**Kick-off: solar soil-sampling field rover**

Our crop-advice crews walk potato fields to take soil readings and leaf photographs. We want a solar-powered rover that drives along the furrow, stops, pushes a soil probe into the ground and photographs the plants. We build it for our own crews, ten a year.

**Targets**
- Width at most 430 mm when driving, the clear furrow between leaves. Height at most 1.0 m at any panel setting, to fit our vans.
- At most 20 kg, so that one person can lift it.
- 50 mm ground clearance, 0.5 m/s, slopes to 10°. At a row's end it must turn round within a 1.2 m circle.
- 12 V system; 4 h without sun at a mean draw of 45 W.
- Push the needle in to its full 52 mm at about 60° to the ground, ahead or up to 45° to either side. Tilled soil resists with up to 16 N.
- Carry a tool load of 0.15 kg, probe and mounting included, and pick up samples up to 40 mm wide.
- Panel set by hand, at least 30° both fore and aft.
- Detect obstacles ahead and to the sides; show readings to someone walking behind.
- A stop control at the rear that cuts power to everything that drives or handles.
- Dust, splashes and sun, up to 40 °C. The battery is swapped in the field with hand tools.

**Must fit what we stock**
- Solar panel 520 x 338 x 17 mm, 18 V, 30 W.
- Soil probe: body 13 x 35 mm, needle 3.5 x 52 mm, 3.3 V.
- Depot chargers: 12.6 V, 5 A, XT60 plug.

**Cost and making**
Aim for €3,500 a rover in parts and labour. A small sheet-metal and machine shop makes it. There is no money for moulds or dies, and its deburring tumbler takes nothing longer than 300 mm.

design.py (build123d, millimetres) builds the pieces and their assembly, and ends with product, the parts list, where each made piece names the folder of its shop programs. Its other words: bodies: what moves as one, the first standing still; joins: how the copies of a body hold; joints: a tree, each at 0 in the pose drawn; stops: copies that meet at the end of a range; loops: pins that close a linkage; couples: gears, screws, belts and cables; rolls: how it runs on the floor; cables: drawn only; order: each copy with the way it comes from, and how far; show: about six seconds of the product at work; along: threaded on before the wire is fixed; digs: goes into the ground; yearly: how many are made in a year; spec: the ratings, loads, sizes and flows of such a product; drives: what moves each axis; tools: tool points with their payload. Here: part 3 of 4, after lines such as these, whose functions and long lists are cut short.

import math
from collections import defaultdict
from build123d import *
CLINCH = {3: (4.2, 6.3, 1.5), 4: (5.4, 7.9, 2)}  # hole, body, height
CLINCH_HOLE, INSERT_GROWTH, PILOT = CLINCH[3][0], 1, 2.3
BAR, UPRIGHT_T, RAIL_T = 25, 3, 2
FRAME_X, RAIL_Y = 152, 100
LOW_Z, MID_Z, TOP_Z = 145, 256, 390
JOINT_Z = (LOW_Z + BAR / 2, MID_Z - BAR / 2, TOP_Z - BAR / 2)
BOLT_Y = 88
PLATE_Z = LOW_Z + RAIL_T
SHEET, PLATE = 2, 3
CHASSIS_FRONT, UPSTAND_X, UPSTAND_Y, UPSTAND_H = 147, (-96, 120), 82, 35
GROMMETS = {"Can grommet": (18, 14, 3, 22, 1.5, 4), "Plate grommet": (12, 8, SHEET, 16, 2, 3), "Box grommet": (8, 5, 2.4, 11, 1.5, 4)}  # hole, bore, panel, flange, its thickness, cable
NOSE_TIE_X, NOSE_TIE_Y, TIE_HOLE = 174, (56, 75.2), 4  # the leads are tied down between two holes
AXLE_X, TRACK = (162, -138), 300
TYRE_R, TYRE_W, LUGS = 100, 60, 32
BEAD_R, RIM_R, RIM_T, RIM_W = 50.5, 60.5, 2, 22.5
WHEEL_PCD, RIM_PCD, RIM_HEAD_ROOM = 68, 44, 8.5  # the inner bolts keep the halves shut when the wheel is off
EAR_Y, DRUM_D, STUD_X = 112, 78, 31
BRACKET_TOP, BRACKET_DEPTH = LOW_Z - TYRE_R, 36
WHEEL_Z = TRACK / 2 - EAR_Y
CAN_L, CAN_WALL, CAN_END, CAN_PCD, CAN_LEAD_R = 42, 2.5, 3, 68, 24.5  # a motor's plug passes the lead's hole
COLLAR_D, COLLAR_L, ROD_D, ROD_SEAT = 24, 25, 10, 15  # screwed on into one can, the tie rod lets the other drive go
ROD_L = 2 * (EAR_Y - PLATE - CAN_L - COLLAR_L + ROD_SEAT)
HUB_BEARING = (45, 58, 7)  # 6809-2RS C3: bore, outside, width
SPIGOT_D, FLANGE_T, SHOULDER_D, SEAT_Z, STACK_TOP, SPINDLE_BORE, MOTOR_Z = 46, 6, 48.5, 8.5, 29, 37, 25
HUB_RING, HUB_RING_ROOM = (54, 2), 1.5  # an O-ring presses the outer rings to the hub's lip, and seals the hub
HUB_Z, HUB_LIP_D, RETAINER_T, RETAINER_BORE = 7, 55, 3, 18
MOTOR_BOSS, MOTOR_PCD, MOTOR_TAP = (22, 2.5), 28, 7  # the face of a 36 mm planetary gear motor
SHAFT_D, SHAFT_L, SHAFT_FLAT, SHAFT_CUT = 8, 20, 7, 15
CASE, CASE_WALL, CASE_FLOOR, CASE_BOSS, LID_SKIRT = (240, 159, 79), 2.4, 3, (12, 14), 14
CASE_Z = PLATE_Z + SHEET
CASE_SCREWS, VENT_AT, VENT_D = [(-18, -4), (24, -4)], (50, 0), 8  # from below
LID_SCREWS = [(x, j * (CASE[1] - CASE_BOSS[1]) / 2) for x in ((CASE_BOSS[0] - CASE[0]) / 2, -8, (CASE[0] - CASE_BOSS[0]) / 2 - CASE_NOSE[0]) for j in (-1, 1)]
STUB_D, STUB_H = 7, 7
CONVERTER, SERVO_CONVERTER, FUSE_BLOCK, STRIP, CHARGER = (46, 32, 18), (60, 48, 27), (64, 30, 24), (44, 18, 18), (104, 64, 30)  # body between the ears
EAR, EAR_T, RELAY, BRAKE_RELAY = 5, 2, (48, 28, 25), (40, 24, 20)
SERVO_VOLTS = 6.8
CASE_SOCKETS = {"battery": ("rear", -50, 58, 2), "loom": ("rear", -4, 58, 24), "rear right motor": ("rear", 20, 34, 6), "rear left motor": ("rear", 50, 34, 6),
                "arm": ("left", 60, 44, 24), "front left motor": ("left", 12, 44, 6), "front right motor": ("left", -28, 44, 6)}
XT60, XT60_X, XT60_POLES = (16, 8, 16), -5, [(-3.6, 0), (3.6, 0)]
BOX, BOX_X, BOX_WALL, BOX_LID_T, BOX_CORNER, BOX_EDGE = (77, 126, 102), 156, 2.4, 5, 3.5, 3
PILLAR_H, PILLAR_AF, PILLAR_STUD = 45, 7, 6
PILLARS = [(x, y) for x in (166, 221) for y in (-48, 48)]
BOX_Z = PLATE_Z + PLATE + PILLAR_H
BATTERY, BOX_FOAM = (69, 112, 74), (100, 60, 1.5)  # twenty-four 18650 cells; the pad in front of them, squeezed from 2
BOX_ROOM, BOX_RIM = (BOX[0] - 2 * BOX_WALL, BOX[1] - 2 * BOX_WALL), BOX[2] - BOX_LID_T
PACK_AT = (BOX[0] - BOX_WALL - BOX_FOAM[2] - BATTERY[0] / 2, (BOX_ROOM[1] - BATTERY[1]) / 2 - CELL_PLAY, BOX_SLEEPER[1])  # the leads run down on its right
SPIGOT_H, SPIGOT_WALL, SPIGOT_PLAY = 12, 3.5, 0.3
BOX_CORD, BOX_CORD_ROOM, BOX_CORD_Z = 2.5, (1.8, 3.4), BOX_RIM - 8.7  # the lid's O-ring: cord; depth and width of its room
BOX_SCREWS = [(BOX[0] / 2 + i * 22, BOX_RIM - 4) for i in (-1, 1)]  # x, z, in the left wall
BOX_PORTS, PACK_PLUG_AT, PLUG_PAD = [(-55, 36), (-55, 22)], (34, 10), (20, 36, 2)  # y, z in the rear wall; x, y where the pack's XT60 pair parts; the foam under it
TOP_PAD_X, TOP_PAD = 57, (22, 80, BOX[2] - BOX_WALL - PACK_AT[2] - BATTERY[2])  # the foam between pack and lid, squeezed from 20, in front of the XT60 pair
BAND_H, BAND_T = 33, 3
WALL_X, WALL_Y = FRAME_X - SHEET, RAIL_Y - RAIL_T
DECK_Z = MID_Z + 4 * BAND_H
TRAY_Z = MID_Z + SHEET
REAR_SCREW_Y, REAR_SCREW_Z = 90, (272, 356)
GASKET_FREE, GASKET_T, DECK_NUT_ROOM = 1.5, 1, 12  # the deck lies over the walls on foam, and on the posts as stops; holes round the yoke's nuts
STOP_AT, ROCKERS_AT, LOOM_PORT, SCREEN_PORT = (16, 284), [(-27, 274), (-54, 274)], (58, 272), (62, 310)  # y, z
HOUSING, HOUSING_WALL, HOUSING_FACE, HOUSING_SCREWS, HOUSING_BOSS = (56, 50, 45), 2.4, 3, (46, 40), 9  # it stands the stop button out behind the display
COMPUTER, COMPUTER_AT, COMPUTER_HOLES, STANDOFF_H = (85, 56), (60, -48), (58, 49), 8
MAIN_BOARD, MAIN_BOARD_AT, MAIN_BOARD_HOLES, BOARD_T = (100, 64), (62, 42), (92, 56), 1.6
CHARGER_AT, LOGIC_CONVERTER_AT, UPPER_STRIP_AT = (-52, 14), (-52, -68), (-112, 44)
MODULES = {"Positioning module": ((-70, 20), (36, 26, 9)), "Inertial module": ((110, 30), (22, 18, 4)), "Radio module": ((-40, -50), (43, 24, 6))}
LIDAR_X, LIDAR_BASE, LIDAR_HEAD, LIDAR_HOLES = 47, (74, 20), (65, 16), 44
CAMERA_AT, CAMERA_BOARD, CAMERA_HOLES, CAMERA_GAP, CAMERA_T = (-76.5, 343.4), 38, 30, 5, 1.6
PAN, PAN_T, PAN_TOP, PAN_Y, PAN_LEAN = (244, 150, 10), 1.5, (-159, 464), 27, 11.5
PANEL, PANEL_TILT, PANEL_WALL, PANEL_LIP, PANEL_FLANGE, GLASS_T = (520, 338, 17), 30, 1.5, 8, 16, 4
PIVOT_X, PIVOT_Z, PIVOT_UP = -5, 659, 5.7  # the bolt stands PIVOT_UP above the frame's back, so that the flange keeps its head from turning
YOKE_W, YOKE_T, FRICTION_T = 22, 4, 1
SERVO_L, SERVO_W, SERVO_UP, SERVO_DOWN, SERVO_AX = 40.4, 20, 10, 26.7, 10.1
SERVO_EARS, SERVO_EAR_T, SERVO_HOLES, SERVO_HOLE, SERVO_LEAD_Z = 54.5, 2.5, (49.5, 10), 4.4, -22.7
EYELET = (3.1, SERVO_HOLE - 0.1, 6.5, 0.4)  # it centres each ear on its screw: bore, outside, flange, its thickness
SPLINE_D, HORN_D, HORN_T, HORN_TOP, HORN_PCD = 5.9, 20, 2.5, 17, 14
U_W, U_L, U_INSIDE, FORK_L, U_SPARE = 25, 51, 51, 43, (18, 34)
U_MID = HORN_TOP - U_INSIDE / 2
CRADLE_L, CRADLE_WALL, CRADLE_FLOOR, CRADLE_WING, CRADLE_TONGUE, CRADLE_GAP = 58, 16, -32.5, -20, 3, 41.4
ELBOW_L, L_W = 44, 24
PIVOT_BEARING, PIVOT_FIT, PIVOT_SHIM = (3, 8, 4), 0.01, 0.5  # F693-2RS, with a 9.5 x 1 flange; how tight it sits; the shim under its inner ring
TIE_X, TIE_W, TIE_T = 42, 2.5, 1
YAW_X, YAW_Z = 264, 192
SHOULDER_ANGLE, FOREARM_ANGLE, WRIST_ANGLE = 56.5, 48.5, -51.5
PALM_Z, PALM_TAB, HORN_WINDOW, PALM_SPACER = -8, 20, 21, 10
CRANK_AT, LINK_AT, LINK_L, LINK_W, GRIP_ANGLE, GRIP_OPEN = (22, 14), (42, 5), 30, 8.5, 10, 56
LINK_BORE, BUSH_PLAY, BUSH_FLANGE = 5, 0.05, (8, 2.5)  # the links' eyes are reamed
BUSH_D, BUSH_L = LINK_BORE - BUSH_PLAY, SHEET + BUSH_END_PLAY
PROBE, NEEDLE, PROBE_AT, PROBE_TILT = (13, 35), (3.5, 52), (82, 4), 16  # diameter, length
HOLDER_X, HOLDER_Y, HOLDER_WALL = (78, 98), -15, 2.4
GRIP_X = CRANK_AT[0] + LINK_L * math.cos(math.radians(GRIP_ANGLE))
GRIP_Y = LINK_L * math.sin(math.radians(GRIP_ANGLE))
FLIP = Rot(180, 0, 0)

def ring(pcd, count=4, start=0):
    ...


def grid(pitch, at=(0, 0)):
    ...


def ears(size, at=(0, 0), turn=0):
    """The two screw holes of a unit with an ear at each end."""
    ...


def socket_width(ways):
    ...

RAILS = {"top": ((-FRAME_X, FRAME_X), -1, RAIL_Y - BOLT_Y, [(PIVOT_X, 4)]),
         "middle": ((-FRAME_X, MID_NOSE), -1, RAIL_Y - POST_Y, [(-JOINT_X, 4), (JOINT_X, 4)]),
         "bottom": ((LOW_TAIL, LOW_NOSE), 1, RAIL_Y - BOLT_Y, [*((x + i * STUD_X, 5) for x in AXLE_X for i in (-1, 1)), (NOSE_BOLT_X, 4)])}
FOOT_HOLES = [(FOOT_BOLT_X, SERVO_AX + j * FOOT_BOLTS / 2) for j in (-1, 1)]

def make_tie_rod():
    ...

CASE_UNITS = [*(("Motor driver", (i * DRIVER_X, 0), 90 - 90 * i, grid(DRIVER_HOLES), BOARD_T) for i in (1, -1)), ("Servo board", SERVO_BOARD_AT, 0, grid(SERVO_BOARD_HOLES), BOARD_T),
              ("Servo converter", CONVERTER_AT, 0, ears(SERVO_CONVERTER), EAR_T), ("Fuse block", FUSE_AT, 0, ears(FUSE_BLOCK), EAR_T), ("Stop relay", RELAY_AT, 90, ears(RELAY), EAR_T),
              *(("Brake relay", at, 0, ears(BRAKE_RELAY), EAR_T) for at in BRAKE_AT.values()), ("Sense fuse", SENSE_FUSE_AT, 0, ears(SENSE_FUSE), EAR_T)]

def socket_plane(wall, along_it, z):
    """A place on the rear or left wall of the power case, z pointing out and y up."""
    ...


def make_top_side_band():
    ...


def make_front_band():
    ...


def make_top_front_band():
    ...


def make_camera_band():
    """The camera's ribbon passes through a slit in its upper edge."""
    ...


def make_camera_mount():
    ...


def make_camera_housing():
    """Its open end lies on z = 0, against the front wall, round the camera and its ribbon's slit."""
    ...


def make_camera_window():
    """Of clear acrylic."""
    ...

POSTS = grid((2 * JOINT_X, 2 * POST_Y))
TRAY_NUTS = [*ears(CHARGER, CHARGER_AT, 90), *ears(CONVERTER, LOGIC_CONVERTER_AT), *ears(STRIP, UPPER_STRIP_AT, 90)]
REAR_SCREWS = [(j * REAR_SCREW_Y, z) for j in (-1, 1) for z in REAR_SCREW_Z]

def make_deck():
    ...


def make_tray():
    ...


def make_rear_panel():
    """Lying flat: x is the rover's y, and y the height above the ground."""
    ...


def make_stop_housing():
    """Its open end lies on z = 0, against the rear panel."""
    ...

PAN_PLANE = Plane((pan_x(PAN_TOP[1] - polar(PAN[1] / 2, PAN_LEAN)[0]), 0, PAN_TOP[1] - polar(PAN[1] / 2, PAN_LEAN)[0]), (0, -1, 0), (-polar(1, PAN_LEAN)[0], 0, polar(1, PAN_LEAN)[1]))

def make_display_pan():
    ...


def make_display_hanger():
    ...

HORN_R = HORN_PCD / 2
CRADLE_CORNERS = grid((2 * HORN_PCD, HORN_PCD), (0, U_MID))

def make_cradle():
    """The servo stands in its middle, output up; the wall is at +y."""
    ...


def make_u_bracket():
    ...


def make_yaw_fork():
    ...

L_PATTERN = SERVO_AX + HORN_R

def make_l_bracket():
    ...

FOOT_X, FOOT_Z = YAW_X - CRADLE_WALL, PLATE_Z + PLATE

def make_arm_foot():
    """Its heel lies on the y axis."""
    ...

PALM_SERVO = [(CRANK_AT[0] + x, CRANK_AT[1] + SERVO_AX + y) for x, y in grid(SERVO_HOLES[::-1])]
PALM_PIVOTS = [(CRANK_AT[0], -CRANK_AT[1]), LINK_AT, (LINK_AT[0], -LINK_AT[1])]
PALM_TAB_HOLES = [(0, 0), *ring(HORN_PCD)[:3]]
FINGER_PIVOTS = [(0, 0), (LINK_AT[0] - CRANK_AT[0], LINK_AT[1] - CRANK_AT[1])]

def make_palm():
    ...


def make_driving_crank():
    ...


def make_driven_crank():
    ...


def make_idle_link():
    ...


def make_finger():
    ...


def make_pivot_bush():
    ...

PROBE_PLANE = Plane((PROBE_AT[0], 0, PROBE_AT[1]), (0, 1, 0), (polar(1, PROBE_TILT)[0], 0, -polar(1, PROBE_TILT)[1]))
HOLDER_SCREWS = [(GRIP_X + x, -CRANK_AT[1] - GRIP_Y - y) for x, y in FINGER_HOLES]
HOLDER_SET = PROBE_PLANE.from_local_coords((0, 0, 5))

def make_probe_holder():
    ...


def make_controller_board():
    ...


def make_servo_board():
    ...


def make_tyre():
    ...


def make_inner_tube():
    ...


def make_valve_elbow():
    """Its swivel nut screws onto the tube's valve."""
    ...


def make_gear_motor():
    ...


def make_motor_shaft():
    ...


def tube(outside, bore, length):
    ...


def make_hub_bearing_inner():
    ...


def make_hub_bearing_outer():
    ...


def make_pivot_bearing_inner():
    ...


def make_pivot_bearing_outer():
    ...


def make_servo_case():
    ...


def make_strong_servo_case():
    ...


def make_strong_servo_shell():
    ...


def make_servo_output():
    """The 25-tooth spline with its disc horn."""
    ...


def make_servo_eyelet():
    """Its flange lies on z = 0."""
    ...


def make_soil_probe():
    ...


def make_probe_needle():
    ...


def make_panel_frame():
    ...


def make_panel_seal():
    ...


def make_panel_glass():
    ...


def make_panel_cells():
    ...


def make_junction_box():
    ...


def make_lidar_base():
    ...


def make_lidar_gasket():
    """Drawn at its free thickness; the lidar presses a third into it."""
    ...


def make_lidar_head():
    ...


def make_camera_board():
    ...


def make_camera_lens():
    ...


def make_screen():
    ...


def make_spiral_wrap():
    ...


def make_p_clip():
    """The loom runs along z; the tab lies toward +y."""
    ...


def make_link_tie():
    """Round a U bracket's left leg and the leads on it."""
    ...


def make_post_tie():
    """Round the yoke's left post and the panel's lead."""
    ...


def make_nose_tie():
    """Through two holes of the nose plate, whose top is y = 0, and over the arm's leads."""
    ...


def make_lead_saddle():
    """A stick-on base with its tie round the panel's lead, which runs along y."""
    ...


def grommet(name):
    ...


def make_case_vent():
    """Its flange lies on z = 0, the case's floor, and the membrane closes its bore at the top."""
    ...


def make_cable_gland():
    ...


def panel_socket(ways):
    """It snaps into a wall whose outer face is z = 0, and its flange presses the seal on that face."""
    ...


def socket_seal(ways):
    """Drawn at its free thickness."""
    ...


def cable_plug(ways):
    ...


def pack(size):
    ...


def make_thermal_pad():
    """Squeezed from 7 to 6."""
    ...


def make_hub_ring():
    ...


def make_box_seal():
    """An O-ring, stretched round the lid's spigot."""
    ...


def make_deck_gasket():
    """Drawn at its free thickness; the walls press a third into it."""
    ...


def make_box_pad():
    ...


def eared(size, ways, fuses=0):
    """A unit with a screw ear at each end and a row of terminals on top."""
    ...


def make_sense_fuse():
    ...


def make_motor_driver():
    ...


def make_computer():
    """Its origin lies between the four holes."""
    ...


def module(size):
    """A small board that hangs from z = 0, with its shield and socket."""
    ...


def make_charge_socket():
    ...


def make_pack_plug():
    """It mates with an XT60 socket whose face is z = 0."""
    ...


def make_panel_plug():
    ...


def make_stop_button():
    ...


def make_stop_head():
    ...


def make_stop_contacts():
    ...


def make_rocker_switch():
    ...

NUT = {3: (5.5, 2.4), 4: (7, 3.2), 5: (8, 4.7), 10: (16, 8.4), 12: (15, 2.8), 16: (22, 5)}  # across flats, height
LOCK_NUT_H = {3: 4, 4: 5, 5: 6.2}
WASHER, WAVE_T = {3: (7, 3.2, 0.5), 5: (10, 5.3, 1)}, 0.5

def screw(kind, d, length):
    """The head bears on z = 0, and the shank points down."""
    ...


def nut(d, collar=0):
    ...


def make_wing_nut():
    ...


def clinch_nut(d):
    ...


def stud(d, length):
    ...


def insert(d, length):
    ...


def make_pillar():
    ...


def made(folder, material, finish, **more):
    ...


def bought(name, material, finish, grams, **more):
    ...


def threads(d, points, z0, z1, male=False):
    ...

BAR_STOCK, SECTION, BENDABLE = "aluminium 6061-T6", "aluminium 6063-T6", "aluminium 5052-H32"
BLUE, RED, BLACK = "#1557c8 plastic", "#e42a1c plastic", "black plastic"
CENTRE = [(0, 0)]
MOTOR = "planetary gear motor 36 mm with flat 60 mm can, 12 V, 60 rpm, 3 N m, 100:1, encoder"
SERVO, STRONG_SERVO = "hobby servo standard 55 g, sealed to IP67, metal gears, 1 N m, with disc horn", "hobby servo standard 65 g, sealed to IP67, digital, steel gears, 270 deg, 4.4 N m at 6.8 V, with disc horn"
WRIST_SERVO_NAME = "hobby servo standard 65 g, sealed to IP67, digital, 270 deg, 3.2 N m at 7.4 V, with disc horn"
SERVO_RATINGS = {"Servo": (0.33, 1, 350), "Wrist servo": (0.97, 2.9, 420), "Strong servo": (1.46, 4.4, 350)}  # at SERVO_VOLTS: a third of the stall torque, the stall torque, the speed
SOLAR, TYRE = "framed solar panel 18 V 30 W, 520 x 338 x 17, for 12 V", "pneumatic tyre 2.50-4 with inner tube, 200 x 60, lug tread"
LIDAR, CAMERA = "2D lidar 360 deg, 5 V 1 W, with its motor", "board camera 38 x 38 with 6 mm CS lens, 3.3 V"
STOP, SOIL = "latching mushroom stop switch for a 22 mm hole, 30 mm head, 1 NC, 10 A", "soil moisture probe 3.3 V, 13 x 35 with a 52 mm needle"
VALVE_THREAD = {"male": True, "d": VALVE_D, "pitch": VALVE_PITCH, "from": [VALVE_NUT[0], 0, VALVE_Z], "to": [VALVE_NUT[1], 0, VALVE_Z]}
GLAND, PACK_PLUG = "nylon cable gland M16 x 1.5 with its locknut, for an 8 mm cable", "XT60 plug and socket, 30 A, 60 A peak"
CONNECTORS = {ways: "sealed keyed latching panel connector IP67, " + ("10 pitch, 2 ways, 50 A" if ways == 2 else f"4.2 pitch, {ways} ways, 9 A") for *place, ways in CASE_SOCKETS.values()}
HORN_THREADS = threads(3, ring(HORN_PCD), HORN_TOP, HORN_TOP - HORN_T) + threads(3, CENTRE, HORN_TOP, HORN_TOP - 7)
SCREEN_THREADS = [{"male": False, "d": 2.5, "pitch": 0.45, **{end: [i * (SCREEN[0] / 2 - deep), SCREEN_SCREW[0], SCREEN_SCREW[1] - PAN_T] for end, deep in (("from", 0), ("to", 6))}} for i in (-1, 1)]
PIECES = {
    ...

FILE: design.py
    "Top side band": (make_top_side_band, made("top_side_band", "acrylic", BLACK)),
    "Black front band": (make_front_band, made("front_band", "acrylic", BLACK)),
    "Red front band": (make_front_band, made("front_band", "acrylic", RED)),
    "Top front band": (make_top_front_band, made("top_front_band", "acrylic", BLACK)),
    "Camera band": (make_camera_band, made("camera_band", "acrylic", RED)),
    "Camera mount": (make_camera_mount, made("camera_mount", "ASA", BLACK)),
    "Camera housing": (make_camera_housing, made("camera_housing", "ASA", BLACK)),
    "Camera window": (make_camera_window, made("camera_window", "acrylic", "#dfe8ec plastic")),
    "Deck": (make_deck, made("deck", "acrylic", "#23262b plastic")),
    "Tray": (make_tray, made("tray", BENDABLE, "aluminium")),
    "Rear panel": (make_rear_panel, made("rear_panel", BENDABLE, "black paint")),
    "Stop housing": (make_stop_housing, made("stop_housing", "ASA", "yellow plastic")),
    "Display pan": (make_display_pan, made("display_pan", BENDABLE, "aluminium")),
    "Display hanger": (make_display_hanger, made("display_hanger", BENDABLE, "aluminium")),
    "Arm foot": (make_arm_foot, made("arm_foot", BENDABLE, "aluminium")),
    "Cradle": (make_cradle, made("cradle", BENDABLE, "aluminium")),
    "Yaw fork": (make_yaw_fork, made("yaw_fork", BENDABLE, "aluminium")),
    "U bracket": (make_u_bracket, made("u_bracket", BENDABLE, "aluminium")),
    "L bracket": (make_l_bracket, made("l_bracket", BENDABLE, "aluminium")),
    "Palm": (make_palm, made("palm", BENDABLE, "aluminium")),
    "Driving crank": (make_driving_crank, made("driving_crank", BENDABLE, "aluminium")),
    "Driven crank": (make_driven_crank, made("driven_crank", BENDABLE, "aluminium")),
    "Idle link": (make_idle_link, made("idle_link", BENDABLE, "aluminium")),
    "Finger": (make_finger, made("finger", BENDABLE, "aluminium")),
    "Pivot bush": (make_pivot_bush, made("pivot_bush", "brass C360", "brass")),
    "Probe holder": (make_probe_holder, made("probe_holder", "PA12", "#1f6fb4 plastic")),
    "Controller board": (make_controller_board, made("controller_board", "FR4", "green")),
    "Servo board": (make_servo_board, made("servo_board", "FR4", "green")),
    "Tyre": (make_tyre, bought(TYRE, "rubber", "black rubber", 460)),
    "Inner tube": (make_inner_tube, bought(TYRE, "butyl rubber", "black rubber", 110, flexible=True, threads=[VALVE_THREAD])),
    "Valve elbow": (make_valve_elbow, bought("angled tyre valve extension, 90 deg, with cap", "brass", "chrome", 9, threads=[{**VALVE_THREAD, "male": False}])),
    "Gear motor": (make_gear_motor, bought(MOTOR, "steel and zinc", "steel", 400, threads=threads(3, ring(MOTOR_PCD, start=45), 0, -MOTOR_TAP))),
    "Motor shaft": (make_motor_shaft, bought(MOTOR, "steel C45", "steel", 10)),
    "Hub bearing inner": (make_hub_bearing_inner, bought("ball bearing 6809-2RS C3, 45 x 58 x 7", "bearing steel 100Cr6", "steel", 15)),
    "Hub bearing outer": (make_hub_bearing_outer, bought("ball bearing 6809-2RS C3, 45 x 58 x 7", "bearing steel 100Cr6", "steel", 25)),
    "Hub ring": (make_hub_ring, {"bought": "ORING %gx%g" % HUB_RING}),
    "Tie rod": (make_tie_rod, {"bought": f"ROD M{ROD_D}x{ROD_L}", "finish": "zinc steel"}),
    "Pivot bearing inner": (make_pivot_bearing_inner, bought("flanged ball bearing F693-2RS, 3 x 8 x 4", "bearing steel 100Cr6", "steel", 0.3)),
    "Pivot bearing outer": (make_pivot_bearing_outer, bought("flanged ball bearing F693-2RS, 3 x 8 x 4", "bearing steel 100Cr6", "steel", 0.7)),
    "Servo case": (make_servo_case, bought(SERVO, "pa6, glass-filled", BLACK, 53)),
    "Servo output": (make_servo_output, bought(SERVO, "aluminium", "aluminium", 4, threads=HORN_THREADS)),
    "Strong servo case": (make_strong_servo_case, bought(STRONG_SERVO, "pa6, glass-filled", BLACK, 58)),
    "Strong servo shell": (make_strong_servo_shell, bought(STRONG_SERVO, "aluminium", "#c8281c paint", 6)),
    "Strong servo output": (make_servo_output, bought(STRONG_SERVO, "aluminium", "aluminium", 4, threads=HORN_THREADS)),
    "Wrist servo case": (make_servo_case, bought(WRIST_SERVO_NAME, "pa6, glass-filled", BLACK, 64)),
    "Wrist servo output": (make_servo_output, bought(WRIST_SERVO_NAME, "aluminium", "aluminium", 4, threads=HORN_THREADS)),
    "Servo eyelet": (make_servo_eyelet, bought("flanged servo ear sleeve for M3, 4.3 x 2.4, flange 6.5, nickel-plated brass", "brass", "chrome", 0.2)),
    "Soil probe": (make_soil_probe, bought(SOIL, "epoxy", BLACK, 14)),
    "Probe needle": (make_probe_needle, bought(SOIL, "stainless steel 316", "steel", 5)),
    "Panel frame": (make_panel_frame, bought(SOLAR, "aluminium", "aluminium", 290)),
    "Panel glass": (make_panel_glass, bought(SOLAR, "glass", "white", 1450)),
    "Panel seal": (make_panel_seal, bought(SOLAR, "silicone", "white plastic", 18)),
    "Panel cells": (make_panel_cells, bought(SOLAR, "silicon", "#3c4f86 plastic", 85)),
    "Junction box": (make_junction_box, bought(SOLAR, "abs", BLACK, 55)),
    "Lidar base": (make_lidar_base, bought(LIDAR, "abs", BLACK, 120, threads=threads(3, grid((LIDAR_HOLES, LIDAR_HOLES)), 0, 7))),
    "Lidar head": (make_lidar_head, bought(LIDAR, "pc", BLACK, 50)),
    "Camera board": (make_camera_board, bought(CAMERA, "FR4", "green", 8)),
    "Camera lens": (make_camera_lens, bought(CAMERA, "aluminium", BLACK, 75)),
    "Screen": (make_screen, bought("touch screen module 10.1 inch, 5 V 3 W", "glass", BLACK, 290, threads=SCREEN_THREADS)),
    "Spiral wrap": (make_spiral_wrap, bought("spiral cable wrap 15 mm", "HDPE", BLACK, 30)),
    **{name: (build, bought("nylon cable tie 2.5 mm, cut to length", "PA6", "white plastic", 0.2, flexible=True)) for name, build in (("Link tie", make_link_tie), ("Post tie", make_post_tie), ("Nose tie", make_nose_tie))},
    "Lead saddle": (make_lead_saddle, bought("self-adhesive tie base 12 x 12, with its 2.5 mm tie", "PA6", BLACK, 0.6)),
    "Loom clip": (make_p_clip, bought("black nylon P-clip for a 15 mm bundle, 12 wide", "PA6", BLACK, 2, flexible=True)),
    **{name: (lambda name=name: grommet(name), bought("blind rubber grommet %g x %g, %g mm panel, pierced and slit" % size[:3], "rubber", "black rubber", 1, flexible=True)) for name, size in GROMMETS.items()},
    "Cable gland": (make_cable_gland, bought(GLAND, "pa6", BLACK, 6, threads=threads(16, CENTRE, 0, -7, True))),
    "Gland nut": (lambda: nut(16), bought(GLAND, "pa6", BLACK, 1.3, threads=threads(16, CENTRE, 0, NUT[16][1]))),
    **{f"Socket {ways} ways": (lambda ways=ways: panel_socket(ways), bought(name, "pa6", BLACK, round(socket_width(ways) / 4))) for ways, name in CONNECTORS.items()},
    **{f"Socket seal {ways} ways": (lambda ways=ways: socket_seal(ways), bought(name, "silicone", "black rubber", 0.3)) for ways, name in CONNECTORS.items()},
    **{f"Plug {ways} ways": (lambda ways=ways: cable_plug(ways), bought(name, "pa6", BLACK, round(socket_width(ways) / 5))) for ways, name in CONNECTORS.items()},
    "Main battery": (lambda: pack(BATTERY), bought("lithium-ion battery pack 11.1 V 20 Ah 50 A with protection board, 50 A fuse and thermistor", "pvc", BLUE, 1120)),
    "Pack socket": (make_charge_socket, bought(PACK_PLUG, "pa6", "yellow plastic", 4)),
    "Pack plug": (make_pack_plug, bought(PACK_PLUG, "pa6", "yellow plastic", 4)),
    "Box seal": (make_box_seal, bought("O-ring 114 x 2.5, silicone, 40 Shore A", "silicone", "black rubber", 2)),
    "Case vent": (make_case_vent, bought("press-in rubber vent plug with a membrane, for an 8 mm hole, IP67", "rubber", "black rubber", 0.3)),
    "Top pad": (lambda: pack(TOP_PAD), bought("self-adhesive foam pad 80 x 22 x 20", "foam", "black rubber", 4)),
    "Thermal pad": (make_thermal_pad, bought("self-adhesive silicone thermal gap pad 48 x 40 x 7, 6 W/mK", "silicone", "grey plastic", 38)),
    "Lidar gasket": (make_lidar_gasket, bought("self-adhesive closed-cell foam strip 4 x 1.5, cut to length", "foam", "black rubber", 0.2)),
    "Deck gasket": (make_deck_gasket, bought("self-adhesive closed-cell foam strip 1.5 thick, cut to size", "foam", "black rubber", 1)),
    "Box pad": (make_box_pad, bought("self-adhesive foam pad 100 x 60 x 2", "foam", "black rubber", 2)),
    "Plug pad": (lambda: pack(PLUG_PAD), bought("self-adhesive foam pad 20 x 36 x 2", "foam", "black rubber", 0.2)),
    "Motor driver": (make_motor_driver, bought("dual H-bridge motor driver 12 V 2 x 10 A, with encoder inputs", "FR4", "green", 45)),
    "Servo converter": (lambda: eared(SERVO_CONVERTER, 4), bought(f"step-down converter 12 V to {SERVO_VOLTS} V 20 A, potted", "aluminium", "aluminium", 130)),
    "Logic converter": (lambda: eared(CONVERTER, 4), bought("step-down converter 12 V to 5 V 5 A, potted", "aluminium", "aluminium", 50)),
    "Fuse block": (lambda: eared(FUSE_BLOCK, 7, 2), bought("blade fuse block 12 V 60 A with negative bus, 4 ways: 30 A, 20 A, 10 A, 5 A", "pa6", BLACK, 65)),
    "Sense fuse": (make_sense_fuse, bought("mini blade fuse holder 12 V with screw terminals and a 1 A fuse", "pa6", BLACK, 12)),
    "Stop relay": (lambda: eared(RELAY, 5), bought("relay 12 V, two make contacts of 40 A", "pa6", BLACK, 60)),
    "Brake relay": (lambda: eared(BRAKE_RELAY, 5), bought("relay 12 V, two changeover contacts of 10 A", "pa6", BLACK, 25)),
    "Terminal strip": (lambda: eared(STRIP, 3), bought("terminal strip, 3 ways, 15 A", "pa6", "grey plastic", 20)),
    "Charge controller": (lambda: eared(CHARGER, 6), bought("solar charge controller 18 V in, 12.6 V 5 A out", "abs", "grey plastic", 140)),
    "Computer": (make_computer, bought("single-board computer 85 x 56, 5 V 9 W, with a finned heat sink", "FR4", "green", 70)),
    **{name: (lambda size=size: module(size), bought(name.lower() + " 5 V 0.2 W", "FR4", "green", 10)) for name, (at, size) in MODULES.items()},
    "Charge socket": (make_charge_socket, bought("XT60 socket 30 A", "pa6", "yellow plastic", 4)),
    "Panel plug": (make_panel_plug, bought("angled bulkhead connector M12, 2 poles, 5 A", "pa6", BLACK, 12, threads=threads(12, CENTRE, 0, -10, True))),
    "Plug nut": (lambda: nut(12), bought("thin panel nut M12x1.5, hexagon 15, 2.8 thick, brass", "brass", "brass", 2, threads=threads(12, CENTRE, 0, NUT[12][1]))),
    "Stop button": (make_stop_button, bought(STOP, "pa6", BLACK, 14, threads=threads(22, CENTRE, -0.5, -13, True))),
    "Stop head": (make_stop_head, bought(STOP, "pa6", "red plastic", 9)),
    "Stop ring": (lambda: tube(29, 22, 6), bought(STOP, "pa6", "grey plastic", 4, threads=threads(22, CENTRE, 0, 6))),
    "Stop contacts": (make_stop_contacts, bought(STOP, "pa6", "grey plastic", 17)),
    "Rocker switch": (make_rocker_switch, bought("round rocker switch, hole 23, on-off, 16 A 250 V", "pa6", BLACK, 8)),
    "Pillar": (make_pillar, bought("hexagon standoff M4 x 45, male-female, 7 across flats", "aluminium", "aluminium", 5, threads=threads(4, CENTRE, 0, 10) + threads(4, CENTRE, PILLAR_H, PILLAR_H + PILLAR_STUD, True))),
    "Palm spacer": (lambda: tube(6, 3.2, PALM_SPACER), bought("aluminium spacer M3 x 10, plain", "aluminium", "aluminium", 0.6)),
    "Pivot shim": (lambda: tube(6, 3.05, PIVOT_SHIM), bought("shim ring 3 x 6 x 0.5, steel, DIN 988", "steel", "steel", 0.1)),
    "Friction washer": (lambda: tube(15, 5.3, FRICTION_T), bought("fibre washer 5.3 x 15 x 1", "phenolic laminate", "grey plastic", 0.2)),
    "Wave washer": (lambda: tube(*WASHER[5][:2], WAVE_T), {"bought": "DIN137 M5"}),
    "Wing nut": (make_wing_nut, {"bought": "DIN315 M5"}),
    **{f"Clinch nut M{d}": (lambda d=d: clinch_nut(d), {"bought": f"CLINCH M{d}"}) for d in CLINCH},
}
SCREW_NAMES = {"ISO7045": "Pan screw", "ISO7380": "Button screw", "ISO4762": "Cap screw", "ISO10642": "Countersunk screw", "ISO4026": "Set screw", "ISO4017": "Bolt", "TAPPING": "Tapping screw"}


def standard(name, code, build):
    """Enters a standard part in the list, and gives its name."""
    PIECES.setdefault(name, (build, {"bought": code, **({"finish": "zinc steel"} if code.startswith("ISO") else {})}))
    return name


def a_screw(kind, d, length):
    size = f"{'' if kind == 'TAPPING' else 'M'}{d}x{length}"
    return standard(f"{SCREW_NAMES[kind]} {size}", f"{kind} {size}", lambda: screw(kind, d, length))


def a_nut(d):
    return standard(f"Nut M{d}", f"ISO4032 M{d}", lambda: nut(d))


def a_lock_nut(d):
    return standard(f"Lock nut M{d}", f"ISO10511 M{d}", lambda: nut(d, collar=LOCK_NUT_H[d]))


def a_washer(d):
    return standard(f"Washer M{d}", f"ISO7089 M{d}", lambda: tube(*WASHER[d]))


def a_stud(d, length):
    return standard(f"Stud M{d}x{length}", f"STUD M{d}x{length}", lambda: stud(d, length))


def an_insert(d, length):
    return standard(f"Insert M{d}x{length}", f"INSERT M{d}x{length}", lambda: insert(d, length))


def a_standoff(d):
    return standard(f"Standoff M{d}", f"STANDOFF M{d}x{STANDOFF_H}", lambda: tube(CLINCH_HOLE, d, STANDOFF_H))


# ---------------------------------------------------------------- putting it together

PLACES, BODIES = defaultdict(list), defaultdict(list, frame=[])
ORDER, JOINS, JOINTS, STOPS, DRIVES, LOOPS, COUPLES, WHEELS = [], [], [], [], [], [], [], []
X, Y, Z = Vector(1, 0, 0), Vector(0, 1, 0), Vector(0, 0, 1)


def frame(origin, x_dir=X, z_dir=Z):
    return Plane(origin, x_dir, z_dir).location


def along(at, way=Z):
    """A direction of a frame, in the product's."""
    return (at * Pos(way)).position - at.position


def numbers(vector):
    return [round(v, 4) + 0 for v in vector]


def spots(at, points, z=0):
    return [at * Pos(x, y, z) for x, y in points]


def copy(name, at, body):
    PLACES[name].append(at)
    BODIES[body].append(f"{name}-{len(PLACES[name])}")
    return BODIES[body][-1]


def step(steps, copies, way, travel=None):
    """Without a travel, way is a list of moves from the copies' place outward."""
    steps.append({"put": copies, **({"from": numbers(way), "travel": travel} if travel else {"path": way})})
    return copies


def put(steps, name, places, body="frame", way=Z, travel=40, join=None):
    """Fits copies of one piece, all coming from that way of the first one's frame; join is (kind, the copies that hold it)."""
    many = places if isinstance(places, list) else [places]
    copies = step(steps, [copy(name, at, body) for at in many], along(many[0], way), travel)
    if join:
        JOINS.extend([one, other, join[0]] for one in copies for other in join[1:])
    return copies if isinstance(places, list) else copies[0]


def put_unit(steps, at, parts, way=Z, travel=60):
    """Fits the parts of one bought unit, each given as (piece, body)."""
    return step(steps, [copy(name, at, body) for name, body in parts], along(at, way), travel)


def put_rail(steps, level, z, way=Z):
    for side, name in ((-1, "right"), (1, "left")):
        up = RAILS[level.lower()][1]
        step(steps, [copy(f"{level} rail {name}", frame((0, side * RAIL_Y, z), -side * up * X, up * Z), "frame")], way, 40)


def put_group(steps, name, inner, way, travel=None):
    steps.append({"group": name, "steps": inner})
    step(steps, ["@" + name], way, travel)


def fasten(steps, places, kind, d, length, body="frame", grip=None, lock=True):
    """Screws at the places; with a grip, each has a nut that far below its head. Those without a lock nut get thread-locker in metal, which isn't drawn."""
    screws = put(steps, a_screw(kind, d, length), places, body, travel=length + 1)
    if grip:
        put(steps, (a_lock_nut if lock else a_nut)(d), [at * Pos(0, 0, -grip) * FLIP for at in places], body, travel=length - grip + 0.5)
    return screws


def tie(steps, name, at, holder, body="frame"):
    strap = copy(name, at, body)
    steps.append({"put": [strap], "in_place": "tied"})
    JOINS.append([strap, holder, "tie"])


def set_inserts(steps, d, length, places, holder, body="frame", travel=8):
    put(steps, an_insert(d, length), places, body, travel=travel, join=("press", holder))


def hinge(name, on, moves, at, axis=Z, span=None, **more):
    JOINTS.append({"name": name, "type": "hinge", "on": on, "moves": moves, "at": numbers(at.position), "axis": numbers(along(at, axis)), **({"range": list(span)} if span else {}), **more})


def drive(joint, by, rated, peak, speed):
    DRIVES.append({"joint": joint, "by": by, "rated": rated, "peak": peak, "speed": speed, "brake": False})


def wheel_ends(x, end, turns):
    """Each end of an axle: a frame on the bracket's outer face (z outward, y up), the wheel's name, and how that stands."""
    return [(frame((x, side * EAR_Y, TYRE_R), -side * X, side * Y), f"{end} {name} wheel", turn) for side, name, turn in zip((-1, 1), ("right", "left"), turns)]


AXLES = [(AXLE_X[0], "front", (115, 30)), (AXLE_X[1], "rear", (-25, 70))]

def drive_unit(at, wheel, turn):
    """Spindle, motor, hub and can on their bracket; turn is how the wheel stands."""
    steps, bracket_steps, hub_steps, hub_at = [], [], [], at * Rot(0, 0, turn + 45)
    spindle = put(steps, "Spindle", at)
    bracket = put(bracket_steps, "Axle bracket", at)
    put(bracket_steps, a_stud(5, 16), [at * frame((i * STUD_X, BRACKET_TOP - PLATE, BOLT_Y - EAR_Y), X, Y) for i in (-1, 1)], way=-Z, travel=18, join=("press", bracket))
    put_group(steps, wheel + " bracket", bracket_steps, -along(at), 20)
    motor_at = at * Pos(0, 0, MOTOR_Z)
    motor = step(steps, [copy("Gear motor", motor_at, "frame"), copy("Motor shaft", motor_at * Rot(0, 0, turn + 45), wheel)], -along(at), 60)
    hub = put(hub_steps, "Hub", hub_at, wheel)
    for z in (SEAT_Z, STACK_TOP - HUB_BEARING[2]):
        inner, outer = put_unit(hub_steps, at * Pos(0, 0, z), [("Hub bearing inner", "frame"), ("Hub bearing outer", wheel)], travel=30)
        JOINS.append([outer, hub, "press"])
        if z == SEAT_Z:
            put(hub_steps, "Outer spacer", at * Pos(0, 0, z + HUB_BEARING[2]), wheel)
            put(hub_steps, "Inner spacer", at * Pos(0, 0, z + HUB_BEARING[2]))
    put_group(steps, wheel + " hub", hub_steps, along(at), 50)
    put(steps, "Retainer", at * Pos(0, 0, STACK_TOP))
    fasten(steps, spots(at, ring(MOTOR_PCD, start=45), STACK_TOP + RETAINER_T), "ISO10642", 3, 12)
    can_at = at * Pos(0, 0, -PLATE)
    can = put(steps, "Motor can", can_at, way=-Z, travel=60)
    fasten(steps, [place * FLIP for place in spots(can_at, ring(CAN_PCD, start=45), -CAN_L)], "ISO4762", 4, 50)
    put(steps, "Can grommet", can_at * Pos(0, CAN_LEAD_R, -CAN_L) * FLIP, travel=10, join=("snap", can))
    put(steps, "Drive dog", hub_at * Pos(0, 0, MOTOR_Z + SHAFT_L - SHAFT_CUT), wheel, travel=20)
    put(steps, "Hub ring", at * Pos(0, 0, STACK_TOP + HUB_RING_ROOM / 2), wheel, travel=20)
    put(steps, "Drive plate", hub_at, wheel)
    hinge(wheel, "frame", wheel, Pos(at.position), Y)
    drive(wheel, motor, 3, 6, 360)
    return steps


def fit_wheel(steps, at, wheel):
    """Rim halves and tyre are bolted up and pumped to 1 bar aside; the wheel then goes on as one."""
    parts, mid = [], at * Pos(0, 0, WHEEL_Z)
    inner = put(parts, "Rim half", mid * FLIP, wheel, -Z, 60)
    tyre = put_unit(parts, mid, [("Tyre", wheel), ("Inner tube", wheel)], travel=80)[0]
    outer = put(parts, "Rim half", mid, wheel, travel=60)
    JOINS.extend([tyre, half, "press"] for half in (inner, outer))  # the air presses the beads against the flanges
    fasten(parts, [place * FLIP for place in spots(mid, ring(RIM_PCD), -RIM_T)], "ISO7380", 4, 10, wheel, 2 * RIM_T)
    put(parts, "Valve elbow", mid, wheel, -X, 7)
    put_group(steps, wheel, parts, along(at), 60)
    fasten(steps, spots(mid, ring(WHEEL_PCD, start=45), RIM_T), "ISO7380", 5, 16, wheel)
    WHEELS.append([wheel, tyre])


def axle(x, end, turns):
    """A drive unit on each end of a threaded rod, with a nut to jam it."""
    steps = []
    put(steps, "Tie rod", frame((x, ROD_L / 2, TYRE_R), X, Y))
    for at, wheel, turn in wheel_ends(x, end, turns):
        put(steps, a_nut(ROD_D), at * Pos(0, 0, -PLATE - CAN_L - COLLAR_L) * FLIP, way=-Z, travel=30)
        put_group(steps, wheel + " drive", drive_unit(at, wheel, turn), along(at), 20)
    return steps


CASE_AT, TRAY_AT, DECK_AT = Pos(0, 0, CASE_Z), Pos(0, 0, TRAY_Z), Pos(0, 0, DECK_Z)
STUB_AT = CASE_AT * Pos(0, 0, CASE_FLOOR + STUB_H)
REAR_AT = frame((-FRAME_X, 0, 0), Y, X)
PAN_AT = Pos(0, PAN_Y) * PAN_PLANE.location
CAMERA_FRAME = frame((WALL_X + BAND_T + CAMERA_GAP, *CAMERA_AT), Y, X)
PANEL_AT = Pos(PIVOT_X, 0, PIVOT_Z) * Rot(0, PANEL_TILT, 0) * Pos(0, 0, -PIVOT_UP)
XT60_AT = frame((XT60_X - XT60[2] / 2, -UPSTAND_Y - XT60[1] / 2, PLATE_Z + UPSTAND_H - XT60[0] / 2 + 3), Z, X)
BOX_AT = Pos(BOX_X, 0, BOX_Z)
PACK_PLUG_FRAME = BOX_AT * frame((*PACK_PLUG_AT, PACK_AT[2] + BATTERY[2] + PLUG_PAD[2] + XT60[1] / 2), X, -Y)


def outside(y, z):
    """A place on the rear panel's outer face, z pointing aft."""
    return frame((-FRAME_X, y, z), -Y, -X)


def socket_at(name):
    return CASE_AT * socket_plane(*CASE_SOCKETS[name][:3]).location


def power_case():
    steps = []
    case = put(steps, "Power case", CASE_AT)
    set_inserts(steps, 3, 6, spots(CASE_AT, LID_SCREWS, CASE[2]), case)
    set_inserts(steps, 3, 6, [at * FLIP for at in spots(CASE_AT, CASE_SCREWS)], case)
    put(steps, "Case vent", CASE_AT * Pos(*VENT_AT, CASE_FLOOR), travel=90, join=("press", case))
    for name, at, turn, holes, thick in CASE_UNITS:
        place = STUB_AT * Pos(*at) * Rot(0, 0, turn)
        put(steps, name, place, travel=90)
        fasten(steps, spots(place, holes, thick), "TAPPING", 2.9, 9.5)
    for name, (*place, ways) in CASE_SOCKETS.items():
        socket, seal = put_unit(steps, socket_at(name), [(f"Socket {ways} ways", "frame"), (f"Socket seal {ways} ways", "frame")], travel=15)
        JOINS.append([socket, case, "snap"])
    put_group(steps, "lid", lid(), Z, 30)
    fasten(steps, spots(CASE_AT, LID_SCREWS, CASE[2] + SHEET), "ISO7045", 3, 8)
    return steps


def lid():
    steps = []
    cover = put(steps, "Case lid", CASE_AT * Pos(0, 0, CASE[2]))
    put(steps, "Case gasket", CASE_AT * Pos(0, 0, CASE[2] - GASKET_FREE), way=-Z, join=("glue", cover))
    return steps


def battery_box():
    steps, pack_steps, lid_steps = [], [], []
    box = put(steps, "Battery box", BOX_AT)
    set_inserts(steps, 4, 6, [Pos(x, y, BOX_Z) * FLIP for x, y in PILLARS], box)
    put(steps, "Box grommet", [BOX_AT * frame((0, y, z), Y, -X) for y, z in BOX_PORTS], travel=8, join=("snap", box))
    cells = put(pack_steps, "Main battery", BOX_AT * Pos(*PACK_AT))
    put(pack_steps, "Box pad", BOX_AT * Pos(*PACK_AT) * frame((BATTERY[0] / 2, 0, BATTERY[2] / 2), Y, X), join=("glue", cells))
    pad = put(pack_steps, "Plug pad", BOX_AT * Pos(*PACK_PLUG_AT, PACK_AT[2] + BATTERY[2]), join=("glue", cells))
    socket, plug = step(pack_steps, [copy("Pack socket", PACK_PLUG_FRAME * Pos(0, 0, -XT60[2]), "frame"), copy("Pack plug", PACK_PLUG_FRAME, "frame")], Z, 20)
    JOINS.append([socket, pad, "glue"])
    put(pack_steps, "Top pad", BOX_AT * Pos(TOP_PAD_X, 0, PACK_AT[2] + BATTERY[2]), join=("glue", cells))  # the screwed lid bears on it, and holds the pack down
    put_group(steps, "pack", pack_steps, Z, 100)
    rim = BOX_AT * Pos(BOX[0] / 2, 0, BOX_RIM)
    cover = put(lid_steps, "Battery lid", rim)
    screws = [BOX_AT * frame((x, BOX[1] / 2, z), X, Y) for x, z in BOX_SCREWS]
    set_inserts(lid_steps, 3, 6, [at * Pos(0, 0, -BOX_WALL - SPIGOT_PLAY) for at in screws], cover)
    put(lid_steps, "Box seal", rim * Pos(0, 0, BOX_CORD_Z - BOX_RIM), way=-Z, travel=10)
    put_group(steps, "battery lid", lid_steps, Z, 15)
    fasten(steps, screws, "ISO7045", 3, 8)
    put(steps, "Pillar", spots(Pos(0, 0, FOOT_Z), PILLARS), way=-Z, travel=8)
    return steps


# The arm's links: x along the link, y along its pitch axis
YAW = frame((YAW_X, 0, YAW_Z + U_MID), X, Y)
SHOULDER = Pos(YAW_X + L_PATTERN, 0, YAW_Z + HORN_TOP + SHEET + CRADLE_WALL)
UPPER_ARM = SHOULDER * Rot(0, -SHOULDER_ANGLE, 0)
ELBOW = UPPER_ARM * Pos(2 * U_L, 0, 0)
FOREARM = ELBOW * Rot(0, SHOULDER_ANGLE - FOREARM_ANGLE, 0)
WRIST_PIVOT = FOREARM * Pos(ELBOW_L + U_L, 0, 0)
WRIST = WRIST_PIVOT * Rot(0, FOREARM_ANGLE - WRIST_ANGLE, 0)
ROLL_X = SERVO_AX + HORN_PCD - U_MID + HORN_R
HAND = WRIST * Pos(ROLL_X + HORN_TOP, SERVO_AX, 2 * CRADLE_WALL)
# Each servo: the origin under its ears on the output's axis, z along the output, x toward its lead
YAW_SERVO = frame((YAW_X, 0, YAW_Z), -Y, Z)
SHOULDER_SERVO = SHOULDER * frame((0, U_MID, 0), X, -Y)
ELBOW_SERVO = FOREARM * frame((0, U_MID, 0), -X, -Y)
WRIST_SERVO = WRIST * frame((0, U_MID, 0), -X, -Y)
ROLL_SERVO = HAND * frame((-HORN_TOP, 0, 0), Y, X)
GRIP_SERVO = HAND * frame((*CRANK_AT, PALM_Z - PALM_SPACER - SERVO_EAR_T), -Y, Z)
PROBE_FRAME = HAND * PROBE_PLANE.location
LINK_Z = PALM_Z + SHEET + BUSH_FLANGE[1]


def cradle_of(servo, turn=180):
    return servo * Pos(-SERVO_AX, 0, 0) * Rot(0, 0, turn)


def on_wall(cradle, holes):
    """Places on the inside of a cradle's wall, for screws that point outward."""
    return [cradle * frame((x, CRADLE_WALL - SHEET, z), X, -Y) for x, z in holes]


def cradle(servo, body, turn=180, pivot=True):
    steps = []
    part = put(steps, "Cradle", cradle_of(servo, turn), body)
    if pivot:
        put(steps, "Clinch nut M3", servo * Pos(0, 0, CRADLE_FLOOR + SHEET), body, travel=5, join=("press", part))
    return steps


def servo_joint(steps, at, link, joint, on, moves, span, kind="Servo", way=Y, carried=False):
    """A servo, with its horn turned as its link; it slides in from the cradle's open side. A carried servo rides on the link that it turns."""
    holder, held = (moves, on) if carried else (on, moves)
    parts = [copy(kind + " case", at, holder), copy(kind + " output", frame(at.position, link, along(at)), held)] + ([copy(kind + " shell", at, holder)] if kind == "Strong servo" else [])
    step(steps, parts, along(at, way), 45)
    hinge(joint, on, moves, at, Z, span)  # the controller keeps the arm off the battery box, the wheels and itself
    drive(joint, parts[:2], *SERVO_RATINGS[kind])


def ear_screws(steps, servo, body):
    seats = spots(servo, grid(SERVO_HOLES, (-SERVO_AX, 0)), SERVO_EAR_T)
    put(steps, "Servo eyelet", seats, body, travel=4)
    fasten(steps, [at * Pos(0, 0, EYELET[3]) for at in seats], "ISO7045", 3, 10, body, EYELET[3] + SERVO_EAR_T + SHEET)


def horn_face(link, lift=SHEET):
    return link * frame((0, -U_INSIDE / 2 - lift, 0), X, -Y)


def pivot(steps, link, on, moves, bracket):
    """The ball bearing opposite the horn."""
    far = link * frame((0, U_INSIDE / 2 + SHEET + 1, 0), X, Y)
    seat = far * Pos(0, 0, -PIVOT_BEARING[2])
    put(steps, "Pivot shim", seat * Pos(0, 0, -PIVOT_SHIM), on, travel=8)
    inner, outer = put_unit(steps, seat, [("Pivot bearing inner", on), ("Pivot bearing outer", moves)], travel=6)
    JOINS.append([outer, bracket, "press"])
    fasten(steps, [far], "ISO7380", 3, 8, on)


def horn_screws(steps, link, body, lift=SHEET):
    fasten(steps, [horn_face(link, 0)], "ISO7045", 3, 5, body)
    fasten(steps, spots(horn_face(link, lift), ring(HORN_PCD)), "ISO7045", 3, 5 if lift == SHEET else 8, body)


def web_screws(steps, link, body):
    """Through the web of a U bracket, with the nuts inside it."""
    fasten(steps, spots(link * frame((U_L + SHEET, 0, 0), Y, X), ring(HORN_PCD)), "ISO7045", 3, 8, body, 2 * SHEET, lock=False)


def nose():
    steps, foot = [], []
    plate = put(steps, "Nose plate", Pos(0, 0, PLATE_Z))
    put(foot, "Arm foot", Pos(FOOT_X, SERVO_AX, FOOT_Z))
    put_group(foot, "base cradle", cradle(YAW_SERVO, "frame"), X, 20)
    fasten(foot, on_wall(cradle_of(YAW_SERVO), CRADLE_CORNERS), "ISO7045", 3, 10, "frame", SHEET + PLATE)
    servo_joint(foot, YAW_SERVO, X, "yaw", "frame", "turret", (-90, 90))
    ear_screws(foot, YAW_SERVO, "frame")
    put_group(steps, "arm base", foot, Z, 30)
    fasten(steps, [Pos(x, y, PLATE_Z) * FLIP for x, y in FOOT_HOLES], "ISO7045", 4, 12, "frame", 2 * PLATE)
    fork = put(steps, "Yaw fork", YAW, "turret", X)
    pivot(steps, YAW, "frame", "turret", fork)
    put_group(steps, "shoulder cradle", cradle(SHOULDER_SERVO, "turret"), Z, 20)
    horn_screws(steps, YAW, "turret", 2 * SHEET)
    servo_joint(steps, SHOULDER_SERVO, along(UPPER_ARM, X), "shoulder", "turret", "upper arm", (-40 - SHOULDER_ANGLE, 140 - SHOULDER_ANGLE), "Strong servo")
    ear_screws(steps, SHOULDER_SERVO, "turret")
    put_group(steps, "battery box", battery_box(), Z, 60)
    fasten(steps, [Pos(x, y, PLATE_Z) * FLIP for x, y in PILLARS], "ISO4762", 4, 10)  # an angled key reaches them over the axle
    tie(steps, "Nose tie", frame((NOSE_TIE_X, sum(NOSE_TIE_Y) / 2, FOOT_Z), X, -Y), plate)
    return steps


def finger_pivot(steps, at, base, link_steps):
    """A bush on the palm, the link that runs on it, and the screw that clamps the bush."""
    put(steps, "Pivot bush", at * Pos(0, 0, SHEET), base, travel=12)
    link_steps()
    top = at * Pos(0, 0, SHEET + BUSH_FLANGE[1] + BUSH_L)
    put(steps, a_washer(3), top, base, travel=6)
    fasten(steps, [top * Pos(0, 0, WASHER[3][2])], "ISO7045", 3, 12, base, SHEET + BUSH_FLANGE[1] + BUSH_L + WASHER[3][2])


def gripper(steps):
    put(steps, "Palm", HAND, "hand", X)
    tab = HAND * frame((SHEET, 0, 0), Y, X)
    fasten(steps, spots(tab, PALM_TAB_HOLES[:1]), "ISO7380", 3, 6, "hand")
    fasten(steps, spots(tab, PALM_TAB_HOLES[1:]), "ISO7380", 3, 5, "hand")
    put(steps, "Palm spacer", spots(HAND, PALM_SERVO, PALM_Z - PALM_SPACER), "hand", -Z, 12)
    cranks = {1: HAND * Pos(*CRANK_AT, LINK_Z) * Rot(0, 0, GRIP_ANGLE), -1: HAND * Pos(CRANK_AT[0], -CRANK_AT[1], LINK_Z) * Rot(0, 0, -GRIP_ANGLE)}
    servo_joint(steps, GRIP_SERVO, along(cranks[1], X), "grip", "hand", "left crank", (0, GRIP_OPEN - GRIP_ANGLE), way=-Z)
    put(steps, "Servo eyelet", [at * FLIP for at in spots(HAND, PALM_SERVO, PALM_Z - PALM_SPACER - SERVO_EAR_T)], "hand", travel=4)
    fasten(steps, spots(HAND, PALM_SERVO, PALM_Z + SHEET), "ISO7380", 3, 20, "hand", SHEET + PALM_SPACER + SERVO_EAR_T + EYELET[3])
    put(steps, "Driving crank", cranks[1], "left crank", travel=10)
    fasten(steps, spots(cranks[1], [(0, 0), *ring(HORN_PCD)], SHEET), "ISO7380", 3, 5, "left crank")
    finger_pivot(steps, HAND * Pos(*PALM_PIVOTS[0], PALM_Z), "hand", lambda: put(steps, "Driven crank", cranks[-1], "right crank", travel=10))
    hinge("right crank", "hand", "right crank", cranks[-1], Z, (GRIP_ANGLE - GRIP_OPEN, 0))
    COUPLES.append({"follows": "right crank", "drive": "grip", "ratio": -1, "between": ["Driven crank-1", "Driving crank-1"]})
    for side, name in ((1, "left"), (-1, "right")):
        link = HAND * Pos(LINK_AT[0], side * LINK_AT[1], LINK_Z) * Rot(0, 0, side * GRIP_ANGLE)
        finger_pivot(steps, HAND * Pos(LINK_AT[0], side * LINK_AT[1], PALM_Z), "hand", lambda: put(steps, "Idle link", link, f"{name} link", travel=10))
        root, body, finger = HAND * Pos(GRIP_X, side * (CRANK_AT[1] + GRIP_Y), PALM_Z), f"{name} finger", []
        pins = spots(root, [(x, side * y) for x, y in FINGER_PIVOTS])
        put(finger, "Finger", root if side > 0 else root * Pos(0, 0, SHEET) * FLIP, body)
        put(finger, "Pivot bush", [pin * Pos(0, 0, SHEET) for pin in pins], body, travel=8)
        put_group(steps, body, finger, -along(HAND), 12)
        tops = [pin * Pos(0, 0, SHEET + BUSH_FLANGE[1] + BUSH_L) for pin in pins]
        put(steps, a_washer(3), tops, body, travel=6)
        fasten(steps, [top * Pos(0, 0, WASHER[3][2]) for top in tops], "ISO7045", 3, 12, body, SHEET + BUSH_FLANGE[1] + BUSH_L + WASHER[3][2])
        hinge(f"{name} link", "hand", f"{name} link", link)  # link and finger have no range of their own: they swing as far as their crank
        hinge(body, f"{name} crank", body, pins[0])
        LOOPS.append({"between": [body, f"{name} link"], "at": numbers(pins[1].position), "axis": numbers(along(HAND))})
    tool = []
    holder = put(tool, "Probe holder", HAND, "right finger")
    under = [at * FLIP for at in spots(HAND, HOLDER_SCREWS, PALM_Z + SHEET)]
    set_inserts(tool, 3, 4, under, holder, "right finger", 10)
    side_at = HAND * frame((HOLDER_SET.X, HOLDER_Y, HOLDER_SET.Z), X, -Y)
    set_inserts(tool, 3, 6, side_at, holder, "right finger")
    put_unit(tool, PROBE_FRAME, [("Soil probe", "right finger"), ("Probe needle", "right finger")], travel=30)
    fasten(tool, [side_at * Pos(0, 0, HOLDER_Y + PROBE[0] / 2 + 8)], "ISO4026", 3, 8, "right finger")
    put_group(steps, "probe", tool, along(HAND, X), 25)
    fasten(steps, [at * Pos(0, 0, SHEET) for at in under], "ISO7045", 3, 6, "right finger")  # they keep the probe when the power is off; without it the jaws are free for samples


def arm(steps):
    """From the shoulder outward; the turret is on the nose already."""
    upper, fore, wrist = [], [], []
    second, third = ELBOW * Rot(0, 180, 0), WRIST_PIVOT * Rot(0, 180, 0)
    first_u = put(upper, "U bracket", UPPER_ARM, "upper arm")
    second_u = put(upper, "U bracket", second, "upper arm", -X, 10)
    web_screws(upper, UPPER_ARM, "upper arm")
    put_group(steps, "upper arm", upper, along(UPPER_ARM, X), 50)
    horn_screws(steps, UPPER_ARM, "upper arm")
    pivot(steps, UPPER_ARM, "turret", "upper arm", first_u)

    third_u = put(fore, "U bracket", third, "forearm")
    put(fore, "L bracket", FOREARM, "forearm", -X, 10)
    web_screws(fore, third, "forearm")
    put_group(fore, "elbow cradle", cradle(ELBOW_SERVO, "forearm", 0), -along(FOREARM, X), 50)
    fasten(fore, on_wall(cradle_of(ELBOW_SERVO, 0), [(0, U_MID), (-HORN_PCD, U_MID)]), "ISO7045", 3, 10, "forearm", 2 * SHEET)
    servo_joint(fore, ELBOW_SERVO, along(ELBOW, X), "elbow", "upper arm", "forearm", (SHOULDER_ANGLE - FOREARM_ANGLE - 90, SHOULDER_ANGLE - FOREARM_ANGLE + 90), "Strong servo", -Y, True)
    ear_screws(fore, ELBOW_SERVO, "forearm")
    put_group(steps, "forearm", fore, along(FOREARM, X), 50)
    horn_screws(steps, ELBOW, "upper arm")
    pivot(steps, ELBOW, "forearm", "upper arm", second_u)

    wrist += cradle(WRIST_SERVO, "wrist")
    put(wrist, "Cradle", cradle_of(ROLL_SERVO), "wrist", -Y, 10)
    seats = on_wall(cradle_of(WRIST_SERVO), CRADLE_CORNERS[2:])
    put(wrist, a_washer(3), seats, "wrist", travel=3)
    fasten(wrist, [at * Pos(0, 0, WASHER[3][2]) for at in seats], "ISO7045", 3, 8, "wrist", 2 * SHEET + WASHER[3][2], lock=False)
    servo_joint(wrist, WRIST_SERVO, along(FOREARM, X), "wrist pitch", "forearm", "wrist", (FOREARM_ANGLE - WRIST_ANGLE - 115, FOREARM_ANGLE - WRIST_ANGLE + 65), "Wrist servo", carried=True)
    ear_screws(wrist, WRIST_SERVO, "wrist")
    servo_joint(wrist, ROLL_SERVO, along(HAND, Y), "wrist roll", "wrist", "hand", (-90, 90))
    ear_screws(wrist, ROLL_SERVO, "wrist")
    gripper(wrist)
    put_group(steps, "wrist", wrist, along(FOREARM, X), 50)
    horn_screws(steps, WRIST_PIVOT, "forearm")
    pivot(steps, WRIST_PIVOT, "wrist", "forearm", third_u)
    for link, body, bracket in ((UPPER_ARM, "upper arm", first_u), (third, "forearm", third_u)):
        tie(steps, "Link tie", link * Pos(TIE_X, 0, 0), bracket, body)


def rear_panel():
    steps = []
    panel = put(steps, "Rear panel", REAR_AT)
    put(steps, "Plate grommet", outside(*SCREEN_PORT), travel=8, join=("snap", panel))
    put(steps, "Cable gland", outside(*LOOM_PORT), travel=10)
    put(steps, "Gland nut", outside(*LOOM_PORT) * Pos(0, 0, -SHEET) * FLIP, travel=8)
    put(steps, "Rocker switch", [outside(*at) for at in ROCKERS_AT], travel=30, join=("snap", panel))
    station, stop = [], outside(*STOP_AT) * Pos(0, 0, HOUSING[2])
    housing = put(station, "Stop housing", outside(*STOP_AT))
    seats = [at * FLIP for at in spots(outside(*STOP_AT), grid(HOUSING_SCREWS))]
    set_inserts(station, 3, 6, seats, housing)
    put_unit(station, stop, [("Stop button", "frame"), ("Stop head", "stop head")], travel=20)
    put(station, "Stop ring", stop * Pos(0, 0, -HOUSING_FACE - 6), way=-Z, travel=45)
    put(station, "Stop contacts", stop * Rot(0, 0, 90), way=-Z, travel=40)
    put_group(steps, "stop station", station, -X, 10)
    JOINS.append([housing, panel, "glue"])  # bedded in silicone
    fasten(steps, [at * Pos(0, 0, SHEET) for at in seats], "ISO7045", 3, 8)
    JOINTS.append({"name": "stop button", "type": "slide", "on": "frame", "moves": "stop head", "at": numbers(stop.position), "axis": [1, 0, 0], "range": [0, 5]})
    return steps


def body():
    steps = []
    tray = put(steps, "Tray", Pos(0, 0, MID_Z))
    put(steps, "Clinch nut M3", [Pos(x, y, MID_Z) * FLIP for x, y in TRAY_NUTS], travel=5, join=("press", tray))
    for d, holes in ((2.5, grid(COMPUTER_HOLES, COMPUTER_AT)), (3, grid(MAIN_BOARD_HOLES, MAIN_BOARD_AT))):
        put(steps, a_standoff(d), spots(Pos(0, 0, MID_Z), holes), way=-Z, travel=10, join=("press", tray))
    for name, at, turn, size in (("Charge controller", CHARGER_AT, 90, CHARGER), ("Logic converter", LOGIC_CONVERTER_AT, 0, CONVERTER), ("Terminal strip", UPPER_STRIP_AT, 90, STRIP)):
        place = TRAY_AT * Pos(*at) * Rot(0, 0, turn)
        put(steps, name, place)
        fasten(steps, spots(place, ears(size), EAR_T), "ISO7045", 3, 6)
    put(steps, "Thermal pad", TRAY_AT * Pos(*COMPUTER_AT), join=("glue", tray))
    for name, at, holes, d in (("Computer", COMPUTER_AT, COMPUTER_HOLES, 2.5), ("Controller board", MAIN_BOARD_AT, MAIN_BOARD_HOLES, 3)):
        place = Pos(*at, MID_Z + STANDOFF_H)
        put(steps, name, place)
        fasten(steps, spots(place, grid(holes), BOARD_T), "ISO7045", d, 6)
    put_rail(steps, "Middle", MID_Z, -Z)
    posts, below = {}, {}
    for x, y in POSTS:
        at, post_steps = Pos(x, y, TRAY_Z) * Rot(0, 0, 180 * (y < 0)), []
        post = posts[x > 0, y > 0] = put(post_steps, "Corner post", at)
        seats = [[at * FLIP], [frame((x, math.copysign(WALL_Y - BAND_T, y), JOINT_Z[2]), X, math.copysign(1, y) * Y)]] + [[frame((-WALL_X, math.copysign(REAR_SCREW_Y, y), z), Y, -X) for z in REAR_SCREW_Z]] * (x < 0)
        for places in seats:
            set_inserts(post_steps, 4, 6, places, post)
        put_group(steps, post.lower(), post_steps, Z, 10)
    fasten(steps, [Pos(x, y, MID_Z - RAIL_T) * FLIP for x, y in POSTS], "ISO7045", 4, 10)
    for level, (side_band, front_band) in enumerate((("Black side band", "Black front band"), ("Red side band", "Camera band"), ("Red side band", "Red front band"), ("Top side band", "Top front band"))):
        z = MID_Z + level * BAND_H
        for side in (-1, 1):  # solvent cement
            below[side] = [put(steps, side_band, frame((0, side * (WALL_Y - BAND_T), z), -side * X, side * Y), travel=10, join=("glue", posts[False, side > 0], posts[True, side > 0], *below.get(side, [])))]
        below[0] = [put(steps, front_band, frame((WALL_X, 0, z), Y, X), travel=10, join=("glue", posts[True, False], posts[True, True], *below.get(0, [])))]
    put_group(steps, "rear panel", rear_panel(), -X, 60)
    JOINS.extend([tray, post, "glue"] for post in posts.values())  # tray and rear panel are bedded in silicone all round
    JOINS.extend(["Rear panel-1", posts[False, left], "glue"] for left in (False, True))
    fasten(steps, [outside(y, z) for y, z in REAR_SCREWS[2:]], "ISO7045", 4, 8)
    return steps
